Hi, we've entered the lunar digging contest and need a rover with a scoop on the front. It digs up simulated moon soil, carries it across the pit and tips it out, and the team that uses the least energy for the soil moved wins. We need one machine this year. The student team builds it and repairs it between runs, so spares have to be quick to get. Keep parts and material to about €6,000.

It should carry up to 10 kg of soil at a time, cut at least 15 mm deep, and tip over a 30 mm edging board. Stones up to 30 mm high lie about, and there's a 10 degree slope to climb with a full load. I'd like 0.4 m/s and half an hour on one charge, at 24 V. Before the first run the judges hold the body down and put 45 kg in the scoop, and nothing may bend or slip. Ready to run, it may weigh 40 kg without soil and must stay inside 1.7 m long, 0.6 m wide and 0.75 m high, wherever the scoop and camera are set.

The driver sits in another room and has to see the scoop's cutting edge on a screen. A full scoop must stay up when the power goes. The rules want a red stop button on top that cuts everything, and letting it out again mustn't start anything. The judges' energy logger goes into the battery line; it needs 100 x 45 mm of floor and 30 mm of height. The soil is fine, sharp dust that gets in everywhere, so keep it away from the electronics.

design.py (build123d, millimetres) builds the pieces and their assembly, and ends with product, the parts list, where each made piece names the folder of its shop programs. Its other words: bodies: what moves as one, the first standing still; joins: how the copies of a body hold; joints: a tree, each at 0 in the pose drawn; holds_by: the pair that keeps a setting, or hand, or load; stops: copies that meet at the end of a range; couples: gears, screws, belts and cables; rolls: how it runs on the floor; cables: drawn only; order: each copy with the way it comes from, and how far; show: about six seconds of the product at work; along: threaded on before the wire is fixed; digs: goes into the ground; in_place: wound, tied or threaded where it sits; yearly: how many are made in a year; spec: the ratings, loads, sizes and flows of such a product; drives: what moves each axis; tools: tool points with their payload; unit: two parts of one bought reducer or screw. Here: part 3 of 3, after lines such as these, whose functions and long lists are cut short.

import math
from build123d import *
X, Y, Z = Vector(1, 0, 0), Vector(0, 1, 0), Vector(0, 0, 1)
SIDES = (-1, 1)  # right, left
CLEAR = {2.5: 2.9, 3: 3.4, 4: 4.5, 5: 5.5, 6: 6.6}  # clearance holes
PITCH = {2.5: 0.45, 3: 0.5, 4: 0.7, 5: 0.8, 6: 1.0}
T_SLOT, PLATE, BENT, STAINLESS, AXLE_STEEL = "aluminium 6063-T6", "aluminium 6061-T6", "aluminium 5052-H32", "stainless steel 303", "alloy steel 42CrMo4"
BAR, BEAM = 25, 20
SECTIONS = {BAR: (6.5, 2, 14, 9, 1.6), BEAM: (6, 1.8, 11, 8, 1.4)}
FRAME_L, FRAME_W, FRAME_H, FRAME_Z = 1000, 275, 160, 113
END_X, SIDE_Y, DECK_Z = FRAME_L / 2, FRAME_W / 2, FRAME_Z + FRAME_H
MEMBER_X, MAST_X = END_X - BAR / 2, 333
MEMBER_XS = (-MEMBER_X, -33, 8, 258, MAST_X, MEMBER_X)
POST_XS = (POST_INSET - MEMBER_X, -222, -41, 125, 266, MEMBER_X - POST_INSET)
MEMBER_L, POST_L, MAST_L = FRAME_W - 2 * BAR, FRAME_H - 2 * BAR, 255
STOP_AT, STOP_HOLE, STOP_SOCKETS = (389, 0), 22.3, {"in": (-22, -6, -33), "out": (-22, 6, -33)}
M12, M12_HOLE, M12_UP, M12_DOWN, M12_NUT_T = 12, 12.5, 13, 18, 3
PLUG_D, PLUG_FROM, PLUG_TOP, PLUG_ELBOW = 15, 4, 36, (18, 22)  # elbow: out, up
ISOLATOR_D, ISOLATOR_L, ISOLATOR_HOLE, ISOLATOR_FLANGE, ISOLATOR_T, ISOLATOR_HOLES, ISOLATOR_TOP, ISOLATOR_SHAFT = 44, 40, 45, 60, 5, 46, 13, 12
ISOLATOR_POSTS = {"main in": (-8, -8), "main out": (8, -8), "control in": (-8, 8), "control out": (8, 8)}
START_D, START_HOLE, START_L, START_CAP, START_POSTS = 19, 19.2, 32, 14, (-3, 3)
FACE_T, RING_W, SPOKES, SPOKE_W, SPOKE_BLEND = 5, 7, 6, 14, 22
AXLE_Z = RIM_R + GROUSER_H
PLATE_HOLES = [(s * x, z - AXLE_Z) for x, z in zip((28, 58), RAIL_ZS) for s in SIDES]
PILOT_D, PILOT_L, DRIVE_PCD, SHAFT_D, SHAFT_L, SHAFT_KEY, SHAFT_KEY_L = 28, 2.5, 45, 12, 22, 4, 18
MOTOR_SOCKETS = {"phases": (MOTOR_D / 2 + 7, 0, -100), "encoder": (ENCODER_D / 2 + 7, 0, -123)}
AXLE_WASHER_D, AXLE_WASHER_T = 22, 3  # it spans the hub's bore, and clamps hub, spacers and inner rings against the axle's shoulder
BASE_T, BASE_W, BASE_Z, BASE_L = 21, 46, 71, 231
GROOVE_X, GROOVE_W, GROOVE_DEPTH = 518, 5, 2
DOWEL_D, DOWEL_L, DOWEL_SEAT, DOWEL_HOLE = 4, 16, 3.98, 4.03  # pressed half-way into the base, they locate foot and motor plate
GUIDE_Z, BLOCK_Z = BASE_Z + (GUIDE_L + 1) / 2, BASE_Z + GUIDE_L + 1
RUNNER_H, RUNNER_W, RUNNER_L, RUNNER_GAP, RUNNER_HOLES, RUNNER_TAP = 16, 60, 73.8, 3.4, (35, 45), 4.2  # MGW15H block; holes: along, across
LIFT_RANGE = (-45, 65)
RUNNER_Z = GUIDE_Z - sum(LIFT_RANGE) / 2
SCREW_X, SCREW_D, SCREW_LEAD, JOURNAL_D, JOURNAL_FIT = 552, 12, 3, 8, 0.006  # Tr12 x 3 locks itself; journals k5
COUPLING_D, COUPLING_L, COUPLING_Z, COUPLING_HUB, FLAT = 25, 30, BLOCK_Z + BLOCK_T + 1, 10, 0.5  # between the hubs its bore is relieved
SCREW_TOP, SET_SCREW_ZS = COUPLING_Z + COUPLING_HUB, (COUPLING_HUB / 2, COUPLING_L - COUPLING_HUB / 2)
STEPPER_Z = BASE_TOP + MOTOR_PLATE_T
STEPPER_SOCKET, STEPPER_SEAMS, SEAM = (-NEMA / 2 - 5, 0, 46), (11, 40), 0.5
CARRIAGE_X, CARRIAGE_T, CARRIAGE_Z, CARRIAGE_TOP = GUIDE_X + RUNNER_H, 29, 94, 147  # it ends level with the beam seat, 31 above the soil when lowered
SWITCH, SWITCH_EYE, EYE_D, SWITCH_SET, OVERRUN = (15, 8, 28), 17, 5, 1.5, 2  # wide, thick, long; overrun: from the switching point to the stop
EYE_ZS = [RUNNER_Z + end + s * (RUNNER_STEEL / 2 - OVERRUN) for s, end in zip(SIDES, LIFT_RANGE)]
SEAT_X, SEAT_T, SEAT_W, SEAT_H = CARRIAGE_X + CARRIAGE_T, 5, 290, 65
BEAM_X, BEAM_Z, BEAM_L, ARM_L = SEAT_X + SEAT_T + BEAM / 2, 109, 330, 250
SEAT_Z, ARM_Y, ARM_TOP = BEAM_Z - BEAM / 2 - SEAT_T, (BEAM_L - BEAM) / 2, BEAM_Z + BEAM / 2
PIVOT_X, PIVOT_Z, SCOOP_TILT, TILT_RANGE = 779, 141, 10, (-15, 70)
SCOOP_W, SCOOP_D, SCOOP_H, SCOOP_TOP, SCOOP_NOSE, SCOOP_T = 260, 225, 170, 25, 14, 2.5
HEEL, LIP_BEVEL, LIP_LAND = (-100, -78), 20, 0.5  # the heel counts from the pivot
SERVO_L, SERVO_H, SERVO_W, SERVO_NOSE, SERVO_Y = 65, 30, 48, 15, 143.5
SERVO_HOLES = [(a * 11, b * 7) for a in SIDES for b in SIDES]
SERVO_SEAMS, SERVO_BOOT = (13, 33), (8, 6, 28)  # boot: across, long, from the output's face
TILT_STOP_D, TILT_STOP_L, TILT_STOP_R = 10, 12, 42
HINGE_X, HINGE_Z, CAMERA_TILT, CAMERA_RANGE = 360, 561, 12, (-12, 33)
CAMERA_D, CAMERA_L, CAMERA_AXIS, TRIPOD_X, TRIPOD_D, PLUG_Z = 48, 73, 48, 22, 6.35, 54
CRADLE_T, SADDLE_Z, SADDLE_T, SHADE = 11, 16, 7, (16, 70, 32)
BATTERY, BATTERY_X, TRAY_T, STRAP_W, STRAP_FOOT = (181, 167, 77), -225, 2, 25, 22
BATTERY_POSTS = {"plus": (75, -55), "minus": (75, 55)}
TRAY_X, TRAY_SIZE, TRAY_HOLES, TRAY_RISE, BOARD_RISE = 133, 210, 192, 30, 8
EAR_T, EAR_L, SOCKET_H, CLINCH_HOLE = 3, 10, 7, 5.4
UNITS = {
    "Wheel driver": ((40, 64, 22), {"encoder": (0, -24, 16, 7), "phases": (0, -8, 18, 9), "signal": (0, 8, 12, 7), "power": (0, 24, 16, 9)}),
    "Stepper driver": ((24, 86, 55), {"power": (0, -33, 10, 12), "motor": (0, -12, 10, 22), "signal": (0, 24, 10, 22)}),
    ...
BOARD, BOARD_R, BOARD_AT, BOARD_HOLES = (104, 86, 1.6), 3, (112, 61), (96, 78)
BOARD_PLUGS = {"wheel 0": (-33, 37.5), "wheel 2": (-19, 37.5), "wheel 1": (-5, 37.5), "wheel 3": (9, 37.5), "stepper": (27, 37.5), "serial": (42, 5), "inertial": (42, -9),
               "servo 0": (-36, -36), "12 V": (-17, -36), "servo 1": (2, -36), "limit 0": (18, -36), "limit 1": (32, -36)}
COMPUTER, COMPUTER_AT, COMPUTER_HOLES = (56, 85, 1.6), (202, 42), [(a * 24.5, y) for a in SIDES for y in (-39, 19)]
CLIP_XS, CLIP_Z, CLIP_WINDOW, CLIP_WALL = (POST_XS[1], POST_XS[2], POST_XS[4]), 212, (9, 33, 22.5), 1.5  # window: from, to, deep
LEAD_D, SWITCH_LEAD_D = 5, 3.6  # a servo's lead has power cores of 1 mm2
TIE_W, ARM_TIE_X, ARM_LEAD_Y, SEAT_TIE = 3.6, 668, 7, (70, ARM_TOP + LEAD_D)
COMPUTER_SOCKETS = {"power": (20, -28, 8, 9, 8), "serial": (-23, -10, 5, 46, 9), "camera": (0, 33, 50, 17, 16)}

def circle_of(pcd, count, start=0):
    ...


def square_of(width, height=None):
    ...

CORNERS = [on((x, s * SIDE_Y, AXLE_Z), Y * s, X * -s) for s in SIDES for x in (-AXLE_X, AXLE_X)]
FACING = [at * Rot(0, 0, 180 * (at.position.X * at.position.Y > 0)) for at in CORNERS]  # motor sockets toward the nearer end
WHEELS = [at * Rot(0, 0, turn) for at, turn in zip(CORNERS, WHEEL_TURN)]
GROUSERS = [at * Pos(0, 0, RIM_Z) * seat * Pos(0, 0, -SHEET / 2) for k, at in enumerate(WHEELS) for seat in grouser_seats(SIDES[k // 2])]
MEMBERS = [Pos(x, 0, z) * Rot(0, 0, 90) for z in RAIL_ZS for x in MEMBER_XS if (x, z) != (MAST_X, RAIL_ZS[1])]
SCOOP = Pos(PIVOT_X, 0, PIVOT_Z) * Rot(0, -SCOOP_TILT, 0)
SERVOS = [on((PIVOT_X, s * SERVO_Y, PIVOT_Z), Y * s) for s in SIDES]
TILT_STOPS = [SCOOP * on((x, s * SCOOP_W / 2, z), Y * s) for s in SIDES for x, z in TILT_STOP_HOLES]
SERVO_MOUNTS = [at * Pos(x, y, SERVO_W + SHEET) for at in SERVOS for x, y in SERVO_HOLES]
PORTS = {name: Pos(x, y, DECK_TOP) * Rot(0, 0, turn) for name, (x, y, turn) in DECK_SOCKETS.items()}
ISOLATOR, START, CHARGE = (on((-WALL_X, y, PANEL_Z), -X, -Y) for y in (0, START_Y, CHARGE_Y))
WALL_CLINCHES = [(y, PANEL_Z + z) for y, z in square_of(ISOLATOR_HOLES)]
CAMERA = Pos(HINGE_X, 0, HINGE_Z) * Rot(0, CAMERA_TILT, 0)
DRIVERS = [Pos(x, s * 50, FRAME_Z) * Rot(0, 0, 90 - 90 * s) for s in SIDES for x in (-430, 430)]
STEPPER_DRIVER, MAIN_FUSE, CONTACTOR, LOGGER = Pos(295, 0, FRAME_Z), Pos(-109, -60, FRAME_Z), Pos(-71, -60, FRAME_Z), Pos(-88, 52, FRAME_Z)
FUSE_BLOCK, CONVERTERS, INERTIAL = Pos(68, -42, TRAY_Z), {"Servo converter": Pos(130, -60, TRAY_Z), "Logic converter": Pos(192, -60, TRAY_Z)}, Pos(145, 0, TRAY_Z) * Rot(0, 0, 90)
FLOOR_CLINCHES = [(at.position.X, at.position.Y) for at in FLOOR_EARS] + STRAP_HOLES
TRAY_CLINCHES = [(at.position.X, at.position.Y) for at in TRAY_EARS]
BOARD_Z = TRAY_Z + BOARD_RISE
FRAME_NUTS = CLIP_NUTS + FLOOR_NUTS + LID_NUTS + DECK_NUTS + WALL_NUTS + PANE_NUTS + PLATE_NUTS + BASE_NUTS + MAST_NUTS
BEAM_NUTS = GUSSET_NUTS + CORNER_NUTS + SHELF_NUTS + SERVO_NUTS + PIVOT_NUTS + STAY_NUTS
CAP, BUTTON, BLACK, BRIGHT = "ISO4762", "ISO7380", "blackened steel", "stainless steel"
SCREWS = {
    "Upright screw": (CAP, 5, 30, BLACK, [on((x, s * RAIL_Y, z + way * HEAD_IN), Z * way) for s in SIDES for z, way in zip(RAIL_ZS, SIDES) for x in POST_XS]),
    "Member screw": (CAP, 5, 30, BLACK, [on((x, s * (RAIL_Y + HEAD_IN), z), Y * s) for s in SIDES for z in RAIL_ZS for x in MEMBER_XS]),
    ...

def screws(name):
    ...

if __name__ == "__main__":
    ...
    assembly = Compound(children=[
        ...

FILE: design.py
        *screws("Scoop screw"),  # Scoop screw
        *screws("Tilt stop screw"),  # Tilt stop screw
        *screws("Corner screw"),  # Corner screw
        *screws("Corner bolt"),  # Corner bolt
        *screws("Camera arm screw"),  # Camera arm screw
        *screws("Clamp screw"),  # Clamp screw
        *screws("Floor unit screw"),  # Floor unit screw
        *screws("Tray unit screw"),  # Tray unit screw
        *screws("Isolator screw"),  # Isolator screw
        *screws("Strap screw"),  # Strap screw
        *screws("Tray screw"),  # Tray screw
        *screws("Standoff screw"),  # Standoff screw
        *screws("Clip screw"),  # Clip screw
        *screws("Board screw"),  # Board screw
        *screws("Computer screw"),  # Computer screw
    ])


def copies(name, first=1, last=None):
    return [f"{name}-{k}" for k in range(first, (last or first) + 1)]


def share(name, k, each=1):
    """The copies of a piece that belong to wheel or side k."""
    return copies(name, k * each + 1, (k + 1) * each)


def every(name):
    return copies(name, 1, len(SCREWS[name][4]))


def made(name, material, finish, **more):
    return {name: {"folder": name.lower().replace(" ", "_"), "material": material, "finish": finish, **more}}


def bought(name, what, finish, material, grams=None, threads=()):
    return {name: {"bought": what, "finish": finish, "material": material, **({"grams": grams} if grams else {}), **({"threads": list(threads)} if threads else {})}}


def thread(d, start, end, male=False, pitch=None):
    return {"male": male, "d": d, "pitch": pitch or PITCH[d], "from": list(start), "to": list(end)}


def standoff(name, m, high):
    return bought(name, f"hexagon standoff M{m} x {high}, tapped through", "brass", "brass C360", threads=[thread(m, (0, 0, 0), (0, 0, high))])


def slot_nut(name, size):
    return bought(name, f"roll-in T-slot nut M5 with sprung plunger, for {size} mm bar", "zinc steel", "mild steel S235", threads=[thread(5, (0, 0, -0.5), (0, 0, -SECTIONS[size][1] - size / 8))])


def put(names, way=None, travel=60):
    return {"put": [names] if isinstance(names, str) else names, **({"from": [round(v, 4) for v in way], "travel": travel} if way else {})}


def drive_in(name, only=None):
    """Steps for the screws of a name, one for each way that they go in."""
    steps = {}
    for copy, at in zip(every(name), SCREWS[name][4]):
        if only is None or copy in only:
            steps.setdefault(tuple(round(v, 4) for v in at.z_axis.direction), []).append(copy)
    return [put(names, way, SCREWS[name][2] + 15) for way, names in steps.items()]


def nuts(name, places, way, keep=lambda at: True):
    """The slot nuts that slide in along that way."""
    return [f"{name}-{k + 1}" for k, at in enumerate(places) if abs(at.x_axis.direction.dot(way)) > 0.9 and keep(at.position)]


def group(name, steps, way, travel):
    return [{"group": name, "steps": steps}, put("@" + name, way, travel)]


def side_frame(k):
    low, top = (("Left rail-1", "Right rail-1"), ("Right rail-2", "Left rail-2"))[k]
    return {"group": f"side {k + 1}", "steps": [
        put(low), put(share("Upright", k, len(POST_XS)), Z), put(share("Frame nut", k, len(CLIP_XS)), Z, POST_L), put(top, Z),
        put(share("Cable clip", k, len(CLIP_XS)), Y * -SIDES[k], 15), *drive_in("Clip screw", share("Clip screw", k, len(CLIP_XS))),
        put(nuts("Frame nut", FRAME_NUTS, X, lambda p: p.Y * SIDES[k] > 0), X, FRAME_L), *drive_in("Upright screw", share("Upright screw", k, 2 * len(POST_XS)))]}

def bearing(kind, k):
    return [f"{kind} bearing outer-{k}", f"{kind} bearing inner-{k}"]


def drive_unit(k):
    n, out = k + 1, CORNERS[k].z_axis.direction
    cap = group(f"cap {n}", [put(f"Seal cap-{n}"), put(f"Seal-{n}", -out, 15)], out, 70)
    return [*group(f"drive {n}", [
        put(f"Drive plate-{n}"), put(f"Plate gasket-{n}", -out, 15), put([f"Gearmotor-{n}", f"Gearmotor shaft-{n}"], -out, 40), put(f"Axle-{n}", out, 40), put(f"Bearing housing-{n}", out, 120),
        put(bearing("Wheel", 2 * n - 1), out, 100), put(f"Spacer-{2 * n - 1}", out, 100), put(bearing("Wheel", 2 * n), out, 100), put(f"Spacer-{2 * n}", out, 70), *cap,
        *drive_in("Housing screw", share("Housing screw", k, 4)), put(f"Key-{n}", WHEELS[k].x_axis.direction, 15), put(f"Hub-{n}", out, 60), put(f"Axle washer-{n}", out, 10),
        *drive_in("Axle screw", share("Axle screw", k))], out, 160), *drive_in("Plate screw", share("Plate screw", k, len(PLATE_HOLES)))]


def wheel(k):
    n, out = k + 1, CORNERS[k].z_axis.direction
    blades = [put(name, at.x_axis.direction, 20) for name, at in zip(share("Grouser", k, SPOKES), GROUSERS[k * SPOKES:])]
    return [*group(f"wheel {n}", [put(BANDS[k]), put(f"Wheel face-{n}", out, 20), put(f"Rim ring-{n}", -out, 20), *blades], out, 100),
            *drive_in("Wheel screw", share("Wheel screw", k, SPOKES))]


def rear_panel():
    return group("rear panel", [
        put("Rear wall-1"), put(CLINCH_NUTS["Rear wall-1"], X, 10), put(["Isolator-1", "Isolator key-1"], -X), *drive_in("Isolator screw"), put(["Start switch-1", "Start button-1"], -X),
        put("Start nut-1", X, 45), put("Charge socket-1", X, 25), put(f"Socket nut-{len(PORTS) + 1}", -X, 20), put("Charge cap-1", -X, 20)], -X, 60)


def lift_stage():
    """It is built and run on the bench, and goes onto the rover as one. The bearings are pressed onto the screw by their inner rings, and slide into their seats."""
    carriage = [put("Carriage-1"), put(["Lead screw-1", "Lead nut-1"], Z, 130), *drive_in("Flange screw"), put(bearing("Lift", 1), -Z, 15), put(bearing("Lift", 2), Z, 30)]
    return [*group("stage", [
        put("Lift base-1"), put(share("Dowel", 0, 2), -Z, 15), put(share("Dowel", 1, 2), Z, 15), put(copies("Limit switch", 1, 2), Y, 30), *drive_in("Switch screw"),
        put("Guide rail-1", X), *drive_in("Guide screw"), put("Guide block-1", -Z, 130), *group("carriage", carriage, X, 60), *drive_in("Carriage screw"),
        put("Lift foot-1", -Z, 20), *drive_in("Foot screw"), put("Bearing block-1", Z, 60), *drive_in("Block screw"),
        put("Coupling-1", Z, 40), put("Motor plate-1", Z, 20), *drive_in("Motor plate screw"), put(["Stepper-1", "Stepper shaft-1"], Z, 40), *drive_in("Stepper screw"),
        put(copies("Set screw", 1, 2), X, 20)], X, 60), *drive_in("Base screw")]


def tilt_drive(k):
    """The trunnion goes through the bush onto the spline and centres the servo, which is screwed down last."""
    n, inward = k + 1, Y * -SIDES[k]
    return [put([f"Servo-{n}", f"Servo output-{n}"], Z, 40), put(f"Servo stay-{n}", -X, 15), *drive_in("Stay screw", share("Stay screw", k)),
            *group(f"pivot {n}", [put(PIVOTS[k]), put(f"Bush-{n}", inward, 15)], inward, 40), *drive_in("Pivot screw", share("Pivot screw", k, 2)), put(f"Trunnion-{n}", inward, 20),
            put(share("Servo washer", k, 4), -inward, 10), *drive_in("Servo screw", share("Servo screw", k, 4))]


def run(body, d, corners):
    """A cable's way along straights, bent to four diameters at each corner."""
    corners = [Vector(p) for p in corners]
    ways = [(b - a).normalized() for a, b in zip(corners, corners[1:])]
    points = [(corners[0], ways[0])]
    for corner, before, after in zip(corners[1:], ways, ways[1:]):
        back = 4 * d * math.tan(math.radians(before.get_angle(after)) / 2)
        points += [(corner - before * back, before), (corner + after * back, after)]
    return [[body, [round(v, 2) for v in p], [round(v, 3) for v in way]] for p, way in [*points, (corners[-1], ways[-1])]]


def cable(d, colour, *runs):
    return {"d": d, "finish": f"{colour} rubber", "through": [point for body, corners in runs for point in run(body, d, corners)]}


def loom(start, end, high, lane=None):
    """Corners from a socket up to a height over the floor, along a lane beside the rails, and on to a socket or a hole."""
    z, ahead = FRAME_Z + high, math.copysign(30, end.X - start.X)
    along = [(start.X + ahead, lane, z), (end.X - ahead, lane, z)] if lane else []
    return [start, (start.X, start.Y, z), *along, (end.X, end.Y, z), end]


def inside(d, colour, start, end, high, lane=None):
    return cable(d, colour, ("frame", loom(start, end, high, lane)))


def socket(kind, at, name):
    (_, _, high), sockets = UNITS[kind]
    return (at * Pos(*sockets[name][:2], high + SOCKET_H)).position


def board_plug(name):
    return Vector(*BOARD_AT, BOARD_Z + BOARD[2]) + Vector(BOARD_PLUGS[name])


def computer_plug(name):
    x, y, *_, high = COMPUTER_SOCKETS[name]
    return Vector(*COMPUTER_AT, BOARD_Z + COMPUTER[2]) + Vector(x, y, high)


def battery_post(name):
    return Vector(BATTERY_X, 0, FRAME_Z + TRAY_T + BATTERY[2] + SOCKET_H) + Vector(BATTERY_POSTS[name])


def fused(way):
    return socket("Fuse block", FUSE_BLOCK, way)


def converter_out(kind):
    return socket(kind, CONVERTERS[kind], "out")


def motor_cable(k, name, d, colour):
    start, end = (FACING[k] * Pos(MOTOR_SOCKETS[name])).position, socket("Wheel driver", DRIVERS[k], name)
    return cable(d, colour, ("frame", [start, (math.copysign(405, end.X), start.Y, AXLE_Z), (end.X, end.Y, AXLE_Z), end]))


def under_deck(name, apart=0):
    return (PORTS[name] * Pos(0, apart, -M12_DOWN)).position


def outlet(name, ahead=0, apart=0):
    """A point on the way out of an angled plug."""
    return (PORTS[name] * Pos(PLUG_ELBOW[0] + ahead, apart, PLUG_ELBOW[1])).position


def isolator_post(name):
    return (ISOLATOR * Pos(*ISOLATOR_POSTS[name], -ISOLATOR_L - SOCKET_H)).position


def start_post(k):
    return (START * Pos(START_POSTS[k], 0, -START_L - SOCKET_H)).position


def charge_post(side):
    return (CHARGE * Pos(2.5 * side, 0, -M12_DOWN)).position


def from_rear(start, high, lane):
    """Corners from a terminal behind the rear wall, over the motors into a lane."""
    return [start, (-425, start.Y, start.Z), (CLIP_XS[0] - 60, lane, FRAME_Z + high)]


def rear_cable(d, colour, start, end, high, lane):
    return cable(d, colour, ("frame", [*from_rear(start, high, lane), *loom(start, end, high, lane)[3:]]))


def stop_cable(corners, terminal):
    """One core, on through the clips on the right side to a terminal of the stop button."""
    end, lane = Vector(*STOP_AT, DECK_Z) + Vector(STOP_SOCKETS[terminal]), corners[-1][1]
    return cable(3, "yellow", ("frame", [*corners, (CLIP_XS[-1] + 20, lane, end.Z), (MAST_X, end.Y, end.Z), end]))


def contactor(name, side=0):
    """A terminal takes two cores side by side."""
    return socket("Contactor", CONTACTOR, name) + X * 1.6 * side


def stepper_cable():
    start, end = (PORTS["stepper"] * Pos(0, 0, PLUG_TOP)).position, Vector(SCREW_X, 0, STEPPER_Z) + Vector(STEPPER_SOCKET)
    return cable(4.5, "black", ("frame", [start, (start.X, start.Y, end.Z), end]))


def servo_cable(k):
    """Both leads hang from the deck to the right end of the beam, slack for the lift's whole stroke; the left one then follows the beam. Ties hold them on beam and arms."""
    name, s, low = f"servo {k}", SIDES[k], ARM_TOP + LEAD_D / 2 + 0.1
    lane, corner = s * (ARM_Y + ARM_LEAD_Y), SEAT_X + SEAT_T + LEAD_D / 2 + 0.2
    bow, boot = outlet(name, 62), (SERVOS[k] * Pos(SERVO_NOSE - SERVO_L - SERVO_BOOT[1], 0, SERVO_BOOT[2])).position
    ways = ([(SEAT_X - 22, -125, low + 40), (SEAT_X - 4, -148, low + 10)],
            [(SEAT_X - 6, -128, low + 60), (corner, -128, low + 6), (corner, -100, low + 4), (corner, -84, low), (corner, 84, low), (corner, 104, low + 5), (corner, 146, low + 8)])
    arm = [(BEAM_X + 20, lane, low + 8), (ARM_TIE_X - 28, lane, low + 5), (ARM_TIE_X - 12, lane, low), (ARM_TIE_X + 12, lane, low), boot - X * 14, boot]
    return cable(LEAD_D, "dark red", ("frame", [outlet(name), bow, bow + Vector(4, -8, -50)]), ("lift", [*ways[k], *arm]))


def switch_cable(k):
    """Both leads leave one plug."""
    apart, side = -SIDES[k] * SWITCH_LEAD_D / 2, Vector(GROOVE_X, BASE_W / 2 + SWITCH[1], EYE_ZS[k])
    start = outlet("limits", 0, apart)
    return cable(SWITCH_LEAD_D, "black", ("frame", [start, (side.X, start.Y, start.Z), (side.X, start.Y, side.Z), side]))


def camera_cable():
    """It runs up the mast's slot, tucked under the lip."""
    plug = CAMERA * Pos(-21, 6, PLUG_Z)
    return cable(3, "black", ("frame", [outlet("camera"), outlet("camera", 26), (MAST_X, 20, 325), (MAST_X, 8.5, 345), (MAST_X + 4.2, 8.8, 370), (MAST_X + 4.2, 8.8, 420),
                                        (MAST_X, 8.5, 445), (MAST_X, 30, 480), (MAST_X, 30, 550)]),
                 ("camera", [(plug * Pos(0, 24, -20)).position, (plug * Pos(0, 24, 0)).position, plug.position]))


BARE, ANODISED, STEEL = "aluminium", "black anodised", "steel C45"
GEARMOTOR = "brushless gear motor 24 V 80 W, planetary 113:1, with encoder"
MAIN_SWITCH, START_SWITCH = "battery isolator 48 V 100 A, two poles, with removable key and gasket, IP67", "sealed push button 19 mm, momentary, normally open, 24 V 2 A"
STEPPER, SERVO = "stepper motor NEMA 23, 1.26 N m 2.8 A", "servo 12 V 8 A 14.7 N m 357:1"
LEAD_SCREW, GUIDE, STOP = "lead screw Tr12 x 3 with machined ends and dry-running flange nut", "linear guide MGW15H", "emergency stop button 22 mm, latching"
WHEEL_NAMES = ("rear right wheel", "front right wheel", "rear left wheel", "front left wheel")
BANDS = copies("Right rim band", 1, 2) + copies("Left rim band", 1, 2)
PIVOTS = ("Right pivot bracket-1", "Left pivot bracket-1")
WHEEL_PIECES = {"Gearmotor shaft": 1, "Axle": 1, "Wheel bearing inner": 2, "Spacer": 2, "Key": 1, "Hub": 1, "Axle washer": 1, "Axle screw": 1,
                "Wheel face": 1, "Rim ring": 1, "Grouser": SPOKES, "Wheel screw": SPOKES}
LIFT_SCREWS = ("Carriage screw", "Flange screw", "Beam screw", "Seat screw", "Shelf screw", "Arm screw", "Gusset screw", "Servo bracket screw", "Stay screw", "Pivot screw", "Servo screw")
CLINCH_NUTS = {"Floor-1": copies("Clinch nut", 1, len(FLOOR_CLINCHES)), "Electronics tray-1": copies("Clinch nut", len(FLOOR_CLINCHES) + 1, len(FLOOR_CLINCHES + TRAY_CLINCHES)),
               "Rear wall-1": copies("Clinch nut", len(FLOOR_CLINCHES + TRAY_CLINCHES) + 1, len(FLOOR_CLINCHES + TRAY_CLINCHES + WALL_CLINCHES))}
STOP_HIGH = DECK_Z + STOP_SOCKETS["in"][2] - FRAME_Z
LOAD_AT = list((SCOOP * Pos(-15, 0, HEEL[1] + SCOOP_T)).position)

product = {
    "name": "Lunar excavation rover with front scoop",
    "yearly": 1,
    "pieces": {name: entry for piece in [
        *[made(name, T_SLOT, BARE) for name in ("Right rail", "Left rail", "Upright", "Cross member", "Mast member", "Mast")],
        *[made(name, T_SLOT, ANODISED) for name in ("Cross beam", "Arm")],
        *[made(name, BENT, BARE) for name in ("Floor", "Rear wall", "Front wall", "Deck", "Wheel face", "Right rim band", "Left rim band", "Rim ring", "Grouser", "Servo bracket", "Right pivot bracket",
                                              "Left pivot bracket", "Scoop shell", "Scoop side", "Battery tray", "Battery strap", "Electronics tray")],
        *[made(name, "PC", "clear") for name in ("Rear lid", "Front lid", "Middle pane", "End pane")],
        *[made(name, PLATE, BARE) for name in ("Drive plate", "Lift base", "Beam seat", "Gusset")],
        *[made(name, PLATE, ANODISED) for name in ("Bearing housing", "Seal cap", "Hub", "Lift foot", "Bearing block", "Motor plate", "Carriage")],
        *[made(name, STAINLESS, BRIGHT) for name in ("Spacer", "Trunnion")],
        made("Axle", AXLE_STEEL, BLACK),
        *[made(name, "PA12", "black plastic") for name in ("Camera arm", "Camera cradle", "Servo stay")],
        made("Control board", "FR4", "green plastic"), made("Plate gasket", "foam", "grey rubber"),
        bought("Gearmotor", GEARMOTOR, "dark grey paint", STEEL, 1350, [thread(5, (x, y, 0), (x, y, -10)) for x, y in circle_of(DRIVE_PCD, 4, 45)]),
        bought("Gearmotor shaft", GEARMOTOR, "steel", STEEL, 50),
        bought("Stepper", STEPPER, "black paint", STEEL, 660), bought("Stepper shaft", STEPPER, "steel", STEEL, 20),
        bought("Servo", SERVO, "#7a2436 paint", PLATE, 155, [thread(3, (x, y, SERVO_W), (x, y, SERVO_W - 6)) for x, y in SERVO_HOLES]),
        bought("Servo output", SERVO, "steel", STEEL, 10),
        bought("Tilt stop", f"round standoff M5 x {TILT_STOP_L}, {TILT_STOP_D} across, tapped through", BRIGHT, STAINLESS, threads=[thread(5, (0, 0, 0), (0, 0, TILT_STOP_L))]),
        bought("Lead screw", LEAD_SCREW, BRIGHT, STAINLESS, 150), bought("Lead nut", LEAD_SCREW, "black plastic", "acetal (POM)", 20),
        bought("Guide rail", GUIDE, "steel", "bearing steel 100Cr6", 545),
        bought("Guide block", GUIDE, "steel", "bearing steel 100Cr6", 215, [thread(4, (x, y, RUNNER_H), (x, y, RUNNER_H - RUNNER_TAP)) for x, y in square_of(*RUNNER_HOLES)]),
        bought("Coupling", "beam coupling 25 x 30, bores 8 and 8", BARE, "aluminium 7075-T6", 35, [thread(4, (COUPLING_D / 2, 0, z), (JOURNAL_D / 2, 0, z)) for z in SET_SCREW_ZS]),
        bought("Limit switch", "inductive proximity switch 12 V, shielded, range 2 mm, NPN", "black plastic", "ABS", 15),
        bought("Seal", "shaft seal 22 x 30 x 4", "black rubber", "rubber NBR"),
        bought("Key", "parallel key DIN 6885 A 5 x 5 x 28", "steel", STEEL),
        bought("Axle washer", f"thick flat washer {CLEAR[6]} x {AXLE_WASHER_D} x {AXLE_WASHER_T}", BRIGHT, "stainless steel 304"),
        bought("Bush", "flanged polymer bush 14 x 16 x 6", "dark grey plastic", "acetal (POM)"),
        bought("Corner bracket", "corner bracket 28 x 28 for T-slot bar", BARE, "aluminium A380"),
        bought("Camera", "4K USB camera 5 V 2 W", "black plastic", "ABS", 190, [thread(TRIPOD_D, (TRIPOD_X, 0, SADDLE_Z + SADDLE_T), (TRIPOD_X, 0, SADDLE_Z + SADDLE_T + 8), pitch=1.27)]),
        bought("Tripod screw", "thumb screw 1/4-20", BLACK, "mild steel S235", 15, [thread(TRIPOD_D, (0, 0, 0), (0, 0, -SADDLE_T - 6), True, 1.27)]),
        bought("Stop switch", STOP, "black plastic", "PA6", 25, [thread(22, (0, 0, 0), (0, 0, -18), True, 1)]), bought("Stop button", STOP, "#d23a4a plastic", "PA6", 15),
        bought("Stop contacts", "contact block with ring nut, normally closed, 24 V 6 A", "dark grey plastic", "PA6", 30, [thread(22, (0, 0, 0), (0, 0, -17), pitch=1)]),
        bought("Deck socket", "sealed panel socket M12 with leads, rear mounting, each coded for its own plug; 12 A for a servo, else 4 A", "zinc steel", "brass C360", 15,
               [thread(M12, (0, 0, 0), (0, 0, M12_UP), True, 1)]),
        bought("Charge socket", "sealed panel socket M12 with leads, rear mounting, 12 A, shrouded contacts coded for the 29.2 V 5 A charger", "zinc steel", "brass C360", 15,
               [thread(M12, (0, 0, 0), (0, 0, M12_UP), True, 1)]),
        bought("Charge cap", "dust cap M12", "black plastic", "PA6", 3, [thread(M12, (0, 0, PLUG_FROM), (0, 0, M12_UP), pitch=1)]),
        bought("Isolator", MAIN_SWITCH, "black plastic", "PA6", 140), bought("Isolator key", MAIN_SWITCH, "red plastic", "PA6", 10),
        bought("Start switch", START_SWITCH, BRIGHT, STAINLESS, 18, [thread(START_D, (0, 0, 0), (0, 0, -START_L / 2), True, 1)]), bought("Start button", START_SWITCH, "green plastic", "PA6", 2),
        bought("Start nut", "panel nut M19 x 1", "zinc steel", "brass C360", threads=[thread(START_D, (0, 0, 0), (0, 0, M12_NUT_T), pitch=1)]),
        bought("Socket nut", "panel nut M12 x 1", "zinc steel", "brass C360", threads=[thread(M12, (0, 0, 0), (0, 0, M12_NUT_T), pitch=1)]),
        *[bought(f"{kind} plug", f"{kind.lower()} plug M12 with coupling ring, coded for its socket", "grey plastic", "PA6", 12, [thread(M12, (0, 0, PLUG_FROM), (0, 0, M12_UP), pitch=1)])
          for kind in ("Straight", "Angled")],
        bought("Dust filter", "open-cell filter foam strip 22 x 20, self-adhesive", "grey rubber", "foam", 3),
        bought("Corner seal", "EPDM sponge strip 25 x 12, self-adhesive", "grey rubber", "foam", 4),
        bought("Disc spring", "disc spring DIN 2093 A 10 x 5.2 x 0.5, free height 0.75", BLACK, "spring steel"),
        bought("Battery pad", "self-adhesive foam pad 25 x 20 x 3", "black rubber", "foam"),
        bought("Cable clip", "cable clip for T-slot bar", "black plastic", "PA6"),
        *[bought(name, f"cable tie 3.6 x {length}", "black plastic", "PA6") for name, length in (("Arm tie", 140), ("Beam tie", 200))],
        bought("Battery", "LiFePO4 battery pack 24 V 10 Ah with 40 A protection board, thermistor and covered terminals", "light grey plastic", "ABS", 2700),
        bought("Wheel driver", "reversing brushless motor driver 24 V 15 A with encoder input; signed speed, current limit and readings over RS-485", "white plastic", PLATE, 90),
        bought("Stepper driver", "stepper driver 24 V 3.2 A", "black paint", PLATE, 130),
        bought("Main fuse", "fuse holder with 40 A fuse and two taps, fused at 1 A and 7.5 A", "black plastic", "PA6", 45),
        bought("Contactor", "DC contactor 50 A, normally open, with a normally open auxiliary contact; coil 24 V 0.2 A on its own two terminals, with suppressor", "black plastic", "PA6", 190),
        bought("Energy logger", "energy logger 60 V 50 A", "blue plastic", "ABS", 80),
        bought("Fuse block", "blade fuse block with return bar, 8 ways, 3 to 10 A", "dark grey plastic", "PA6", 67),
        bought("Servo converter", "DC converter 24 V to 12 V 20 A with current limit", BARE, PLATE, 180), bought("Logic converter", "DC converter 24 V to 5 V 5 A", BARE, PLATE, 100),
        bought("Inertial sensor", "inertial sensor module 5 V", "blue plastic", "ABS", 10),
        bought("Computer", "single-board computer 5 V 12 W with Wi-Fi and heat sink", "green plastic", "FR4", 75),
        standoff("Tray standoff", 4, TRAY_RISE), standoff("Board standoff", 3, BOARD_RISE), standoff("Computer standoff", 2.5, BOARD_RISE),
        slot_nut("Frame nut", BAR), slot_nut("Beam nut", BEAM),
        *[bought(f"{kind} bearing {ring}", f"sealed ball bearing {size}-2RS", "steel", "bearing steel 100Cr6") for kind, size in (("Wheel", 6003), ("Lift", 608)) for ring in ("outer", "inner")],
        {"Set screw": {"bought": "ISO4026 M4x8"}, "Clamp nut": {"bought": "ISO7040 M5"}, "Lock nut": {"bought": "ISO7040 M5"}, "Clinch nut": {"bought": "CLINCH M4"},
         "Clamp washer": {"bought": "ISO7089 M5"}, "Servo washer": {"bought": "ISO7089 M3"}, "Dowel": {"bought": f"ISO2338 {DOWEL_D}x{DOWEL_L}"}},
        {name: {"bought": f"{standard} M{m}x{length}", "finish": finish} for name, (standard, m, length, finish, _) in SCREWS.items()},
    ] for name, entry in piece.items()},
    "bodies": {
        "frame": ["Floor-1"],
        **{name: [BANDS[k], *[copy for piece, each in WHEEL_PIECES.items() for copy in share(piece, k, each)]] for k, name in enumerate(WHEEL_NAMES)},
        "lift screw": ["Lead screw-1", "Coupling-1", "Stepper shaft-1", *copies("Set screw", 1, 2), *copies("Lift bearing inner", 1, 2)],
        "lift": ["Carriage-1", "Guide block-1", "Lead nut-1", "Beam seat-1", "Cross beam-1", *PIVOTS, *copies("Beam nut", 1, len(BEAM_NUTS)), *copies("Servo washer", 1, len(SERVO_MOUNTS)),
                 *[copy for name in ("Arm", "Gusset", "Servo bracket", "Servo stay", "Servo", "Bush", "Arm tie", "Beam tie") for copy in copies(name, 1, 2)], *[copy for name in LIFT_SCREWS for copy in every(name)]],
        "scoop": ["Scoop shell-1", *[copy for name in ("Scoop side", "Trunnion", "Servo output") for copy in copies(name, 1, 2)], *every("Scoop screw"),
                  *copies("Tilt stop", 1, len(TILT_STOPS)), *every("Tilt stop screw")],
        "camera": ["Camera cradle-1", "Camera-1", "Tripod screw-1", "Clamp nut-1", "Clamp screw-1", "Clamp washer-1", *copies("Disc spring", 1, 2)],
    },
    "joins": [
        # Wheels and scoop are deburred and TIG welded. Screws in wheels, lift and scoop are set with medium threadlocker, those in the glazing dry.
        *[[BANDS[k], copy, "weld"] for k in range(4) for copy in [*share("Wheel face", k), *share("Rim ring", k), *share("Grouser", k, SPOKES)]],
        *[["Scoop shell-1", copy, "weld"] for copy in copies("Scoop side", 1, 2)],
        *[[f"Seal-{n}", f"Seal cap-{n}", "press"] for n in range(1, 5)],
        *[[f"Bush-{k + 1}", bracket, "press"] for k, bracket in enumerate(PIVOTS)],
        *[[copy, "Lift base-1", "press"] for copy in copies("Dowel", 1, 4)],
        *[[copy, "Lead screw-1", "press"] for copy in copies("Lift bearing inner", 1, 2)],
        *[[copy, sheet, "press"] for sheet, names in CLINCH_NUTS.items() for copy in names],
        *[[copy, f"Battery strap-{k + 1}", "glue"] for k in range(2) for copy in share("Battery pad", k, 2)],
        *[[f"Arm tie-{n}", f"Arm-{n}", "tie"] for n in (1, 2)], *[[f"Beam tie-{n}", "Beam seat-1", "tie"] for n in (1, 2)],
        ["Dust filter-1", f"Cross member-{len(MEMBER_XS) + 2}", "glue"],
        *[[f"Plate gasket-{k + 1}", copy, "glue"] for k in range(4) for copy in (f"Drive plate-{k + 1}", f"End pane-{k + 1}", f"Middle pane-{k // 2 + 1}")],
        *[[f"Corner seal-{2 * end + k + 1}", share("Upright", k, len(POST_XS))[-end], "glue"] for end in range(2) for k in range(2)],
    ],
    "joints": [
        *[{"name": name, "type": "hinge", "on": "frame", "moves": name, "at": list(at.position), "axis": [0, 1, 0]} for name, at in zip(WHEEL_NAMES, CORNERS)],
        {"name": "lift", "type": "slide", "on": "frame", "moves": "lift", "at": [CARRIAGE_X, 0, RUNNER_Z], "axis": [0, 0, 1], "range": LIFT_RANGE},
        {"name": "lift screw", "type": "hinge", "on": "frame", "moves": "lift screw", "at": [SCREW_X, 0, BLOCK_Z], "axis": [0, 0, 1]},
        {"name": "tilt", "type": "hinge", "on": "lift", "moves": "scoop", "at": [PIVOT_X, 0, PIVOT_Z], "axis": [0, 1, 0], "range": TILT_RANGE},
        {"name": "camera", "type": "hinge", "on": "frame", "moves": "camera", "at": [HINGE_X, 0, HINGE_Z], "axis": [0, 1, 0], "range": CAMERA_RANGE, "holds_by": ["Camera cradle-1", "Camera arm-1"]},
    ],
    "stops": [{"joint": "lift", "at": LIFT_RANGE[0], "between": ["Carriage-1", "Lift foot-1"]}, {"joint": "lift", "at": LIFT_RANGE[1], "between": ["Carriage-1", "Bearing block-1"]},
              *[{"joint": "tilt", "at": end, "between": [copy, bracket]} for k, bracket in enumerate(PIVOTS) for end, copy in zip(TILT_RANGE, share("Tilt stop", k, 2))],
              *[{"joint": "camera", "at": end, "between": ["Camera cradle-1", "Camera arm-1"]} for end in CAMERA_RANGE]],
    "couples": [{"follows": "lift screw", "drive": "lift", "ratio": -360 / SCREW_LEAD, "between": ["Lead screw-1", "Lead nut-1"], "unit": True}],
    "rolls": {"along": [1, 0, 0], "wheels": [[name, BANDS[k], *share("Grouser", k, SPOKES)] for k, name in enumerate(WHEEL_NAMES)]},
    "digs": ["Scoop shell-1", *copies("Scoop side", 1, 2)],
    "drives": [
        *[{"joint": name, "by": [f"Gearmotor-{k + 1}", f"Gearmotor shaft-{k + 1}"], "rated": 17, "peak": 25, "speed": 156} for k, name in enumerate(WHEEL_NAMES)],
        {"joint": "lift", "by": ["Stepper-1", "Stepper shaft-1"], "rated": 800, "peak": 950, "speed": 15},  # 760 N for each N m; rated at 15 mm/s
        # The scoop digs level to 10 degrees down, its lip 78 to 99 under the pivot. While the lift is down, the wheel drivers' current limit holds the push to 100 N, or 10 N m;
        # spinning wheels (210 N) or a caught lip would ask 21 N m, or 5.7 A of each servo. The control board reads each servo's current: over 2.7 A, the rated torque, it stops wheels and lift,
        # and if that lasts 1 s it switches both servos off until the operator resets it. A full jam so puts 96 J into a servo at most. Folded further, the scoop leans on the tilt stops.
        {"joint": "tilt", "by": ["Servo-1", "Servo output-1"], "rated": 10, "peak": 29, "speed": 45},  # the ratings are those of both servos, of which one is named
    ],
    "tools": [{"on": "Scoop shell-1", "at": LOAD_AT, "payload_kg": 10}],
    # 24 V, 40 A: battery plus, main fuse, the isolator's main pole, contactor, energy logger, fuse block; back by the logger to battery minus. Each branch from the fuse block has two cores.
    # 24 V, 1 A, stop circuit: the main fuse's tap and the isolator's control pole feed the start button; way 7 of the fuse block feeds the contactor's holding contact,
    #   through a 1 A diode sleeved into that lead. Both go on through the stop button's closed contact to coil plus; coil minus returns to way 7. Pushing the stop button drops the contactor and cuts every rail; released, it leaves them off until the start button is pushed.
    # 29.2 V, 5 A, charging: charge socket, the main fuse's 7.5 A tap, battery plus; back from battery minus. It works with the isolator off and the lids shut.
    # 24 V, 4 x 10 A: fuse block to the wheel drivers; each has a phase cable and an encoder cable to its gearmotor, and an RS-485 cable from the control board,
    #   which sets direction, speed and current limit and reads count and current.
    # 24 V, 5 A: fuse block to the stepper driver, which feeds the stepper through its deck socket; step and direction come from the control board.
    # 12 V, 20 A: servo converter to the control board, which commands both servos (8 A each at stall) and feeds each through a transistor switch, a shunt, a 10 A fuse and a deck socket.
    #   The switches are off unless the board holds them on, so a reset by its watchdog cuts the servos too; the fuses guard the leads.
    #   It reads both limit switches through their deck socket, and the inertial sensor.
    # 5 V, 5 A: logic converter to the computer, which feeds and reads the camera through its deck socket and talks to the control board over a serial cable.
    "cables": [
        inside(5, "red", battery_post("plus"), socket("Main fuse", MAIN_FUSE, "in"), 111),
        rear_cable(5, "red", isolator_post("main in"), socket("Main fuse", MAIN_FUSE, "out"), 111, -93),
        rear_cable(5, "red", isolator_post("main out"), contactor("in"), 111, -99),
        inside(5, "red", contactor("out"), socket("Energy logger", LOGGER, "plus in"), 83),
        inside(5, "black", battery_post("minus"), socket("Energy logger", LOGGER, "minus in"), 111),
        inside(5, "red", socket("Energy logger", LOGGER, "plus out"), fused("plus"), 91),
        inside(5, "black", socket("Energy logger", LOGGER, "minus out"), fused("minus"), 91),
        rear_cable(3, "yellow", isolator_post("control in"), socket("Main fuse", MAIN_FUSE, "tap"), STOP_HIGH, -92),
        cable(3, "yellow", ("frame", [isolator_post("control out"), isolator_post("control out") + X * 26, start_post(0) + X * 34, start_post(0)])),
        rear_cable(3, "yellow", start_post(1), contactor("hold out", -1), 116, -109),
        stop_cable(loom(contactor("hold out", 1), Vector(STOP_AT), STOP_HIGH, -98)[:3], "in"),
        stop_cable(loom(contactor("coil plus"), Vector(STOP_AT), STOP_HIGH, -92)[:3], "out"),
        inside(3, "yellow", fused(7) - Y * 1.8, contactor("hold in"), 100),
        inside(3, "black", fused(7) + Y * 1.8, contactor("coil minus"), 100),
        rear_cable(3, "red", charge_post(-1), socket("Main fuse", MAIN_FUSE, "charge"), 118, 103),
        rear_cable(3, "black", charge_post(1), battery_post("minus") + Y * 4.5, 118, 99),
        *[inside(4, "red", fused(k), socket("Wheel driver", at, "power"), *((123, -104), (111, 94))[k // 2]) for k, at in enumerate(DRIVERS)],
        inside(4, "red", fused(4), socket("Stepper driver", STEPPER_DRIVER, "power"), 103),
        *[inside(4, "red", fused(5 + k), socket(kind, at, "in"), 87 + 7 * k) for k, (kind, at) in enumerate(CONVERTERS.items())],
        *[motor_cable(k, name, d, colour) for k in range(4) for name, d, colour in (("phases", 4, "black"), ("encoder", 3, "grey"))],
        *[inside(2.5, "white", board_plug(f"wheel {k}"), socket("Wheel driver", at, "signal"), 129 - 3 * k, 106) for k, at in enumerate(DRIVERS)],
        inside(2.5, "white", board_plug("stepper"), socket("Stepper driver", STEPPER_DRIVER, "signal"), 92),
        inside(4.5, "black", socket("Stepper driver", STEPPER_DRIVER, "motor"), under_deck("stepper"), 109, -28),
        *[inside(LEAD_D, "dark red", board_plug(f"servo {k}"), under_deck(f"servo {k}"), 116, lane) for k, lane in enumerate((-48, -38))],
        *[inside(SWITCH_LEAD_D, "black", board_plug(f"limit {k}"), under_deck("limits", 2 * s), 117 + 4.5 * k, 52 + 2 * s) for k, s in enumerate(SIDES)],
        inside(3, "black", computer_plug("camera"), under_deck("camera"), 107),
        inside(5, "red", converter_out("Servo converter"), board_plug("12 V"), 86),
        inside(3, "red", converter_out("Logic converter"), computer_plug("power"), 79),
        inside(2.5, "white", board_plug("serial"), computer_plug("serial"), 72),
        inside(2.5, "white", board_plug("inertial"), socket("Inertial sensor", INERTIAL, "signal"), 67),
        stepper_cable(), servo_cable(0), servo_cable(1), switch_cable(0), switch_cable(1), camera_cable(),
    ],
    "order": [
        side_frame(0), put("@side 1"), put([*copies("Cross member", 1, len(MEMBERS)), "Mast member-1"], Y), put(nuts("Frame nut", FRAME_NUTS, Y), Y, FRAME_W),
        side_frame(1), put("@side 2", Y), *drive_in("Member screw"),
        *group("floor", [
            put("Floor-1"), put(CLINCH_NUTS["Floor-1"], -Z, 10), put([*copies("Wheel driver", 1, 4), "Stepper driver-1", "Main fuse-1", "Contactor-1", "Energy logger-1"], Z), *drive_in("Floor unit screw"),
            put("Battery tray-1", Z), put(copies("Tray standoff", 1, 4), Z, 15), *drive_in("Standoff screw")], -Z, 90),
        *drive_in("Floor screw"), *[put(share("Corner seal", k, 2), X * end, 20) for k, end in enumerate(SIDES)], *rear_panel(), put("Front wall-1", X), *drive_in("Wall screw"),
        *[step for k in range(4) for step in drive_unit(k)],
        *group("tray", [
            put("Electronics tray-1"), put(CLINCH_NUTS["Electronics tray-1"], -Z, 10), put(["Fuse block-1", "Servo converter-1", "Logic converter-1", "Inertial sensor-1"], Z), *drive_in("Tray unit screw"),
            put([*copies("Board standoff", 1, 4), *copies("Computer standoff", 1, 4)], Z, 15), put(["Control board-1", "Computer-1"], Z, 30),
            *drive_in("Board screw"), *drive_in("Computer screw")], Z, 160),
        *drive_in("Tray screw"), put("Battery-1", Z, 180),
        *[step for k in range(2) for step in group(f"strap {k + 1}", [put(f"Battery strap-{k + 1}"), put(share("Battery pad", k, 2), -Z, 10)], Z, 180)], *drive_in("Strap screw"),
        *[put([*share("Middle pane", k), *share("End pane", k, 2)], Y * s, 130) for k, s in enumerate(SIDES)], *drive_in("Pane screw"),
        *lift_stage(),
        *group("arms", [
            put("Cross beam-1"), put(nuts("Beam nut", BEAM_NUTS, Y), Y, BEAM_L), put(copies("Arm", 1, 2), X), *drive_in("Arm screw"), put(nuts("Beam nut", BEAM_NUTS, X), X, ARM_L),
            put([*copies("Gusset", 1, 2), *copies("Servo bracket", 1, 2)], Z, 20), *drive_in("Gusset screw"), *drive_in("Servo bracket screw"),
            put("Beam seat-1", -Z, 70), *drive_in("Shelf screw")], X, 60),
        *drive_in("Beam screw"), *drive_in("Seat screw"), *tilt_drive(0), *tilt_drive(1),
        *group("scoop", [put("Scoop shell-1"), put("Scoop side-1", -Y, 20), put("Scoop side-2", Y, 20)], Z, 150), *drive_in("Scoop screw"),
        put(["Tilt stop-1", "Tilt stop-3"], Z, 80), put(["Tilt stop-2", "Tilt stop-4"], -Z, 50), *drive_in("Tilt stop screw"),
        *group("deck", [
            put("Deck-1"), put(["Stop switch-1", "Stop button-1"], Z, 30), put("Stop contacts-1", -Z, 30), put(copies("Deck socket", 1, len(PORTS)), -Z, 25),
            put(copies("Socket nut", 1, len(PORTS)), Z, 20), put("Mast-1", Z), *drive_in("Mast screw"), put(nuts("Frame nut", FRAME_NUTS, Z, lambda p: p.Z > DECK_Z), Z, MAST_L),
            put("Corner bracket-1", Z, 40), *drive_in("Corner screw"), *drive_in("Corner bolt"), put("Lock nut-1", -Z, 15)], Z, 80),
        *drive_in("Deck screw"), put(["Straight plug-1", *copies("Angled plug", 1, len(PORTS) - 1)], Z, 20), {"put": [*copies("Arm tie", 1, 2), *copies("Beam tie", 1, 2)], "in_place": "tied"},
        put("Camera arm-1", Y, 30), *drive_in("Camera arm screw"),
        *group("camera", [put("Camera cradle-1"), put("Clamp nut-1", -Y, 15), put("Camera-1", CAMERA.x_axis.direction, 60), put("Tripod screw-1", -CAMERA.z_axis.direction, 25)], -Y, 60),
        put("Clamp washer-1", Y, 10), put("Disc spring-1", Y, 10), put("Disc spring-2", Y, 10), *drive_in("Clamp screw"),
        *[step for k in range(4) for step in wheel(k)], put("Dust filter-1", Z, 30), put(["Rear lid-1", "Front lid-1"], Z, 60), *drive_in("Lid screw"),
    ],
    "show": [
        {"move": {"tilt": 2 * SCOOP_TILT, "lift": LIFT_RANGE[0]}, "seconds": 1}, {"move": {"roll": 350}, "seconds": 1.3}, {"move": {"tilt": TILT_RANGE[0], "lift": -20}, "seconds": 0.8},
        {"move": {"lift": LIFT_RANGE[1], "roll": 0}, "seconds": 1.5}, {"move": {"tilt": TILT_RANGE[1]}, "seconds": 1}, {"move": {"tilt": 0, "lift": 0}, "seconds": 1},
    ],
    # 45 kg is a static proof load with the body held down. With arms and scoop it puts 104 N m on the guide block, whose static rating is 122; the 10 kg payload puts 27.
    "spec": {"grams": 35400, "volts": 24, "loads": [{"on": "Scoop shell-1", "newtons": 441, "way": [0, 0, -1], "at": LOAD_AT}]},
}
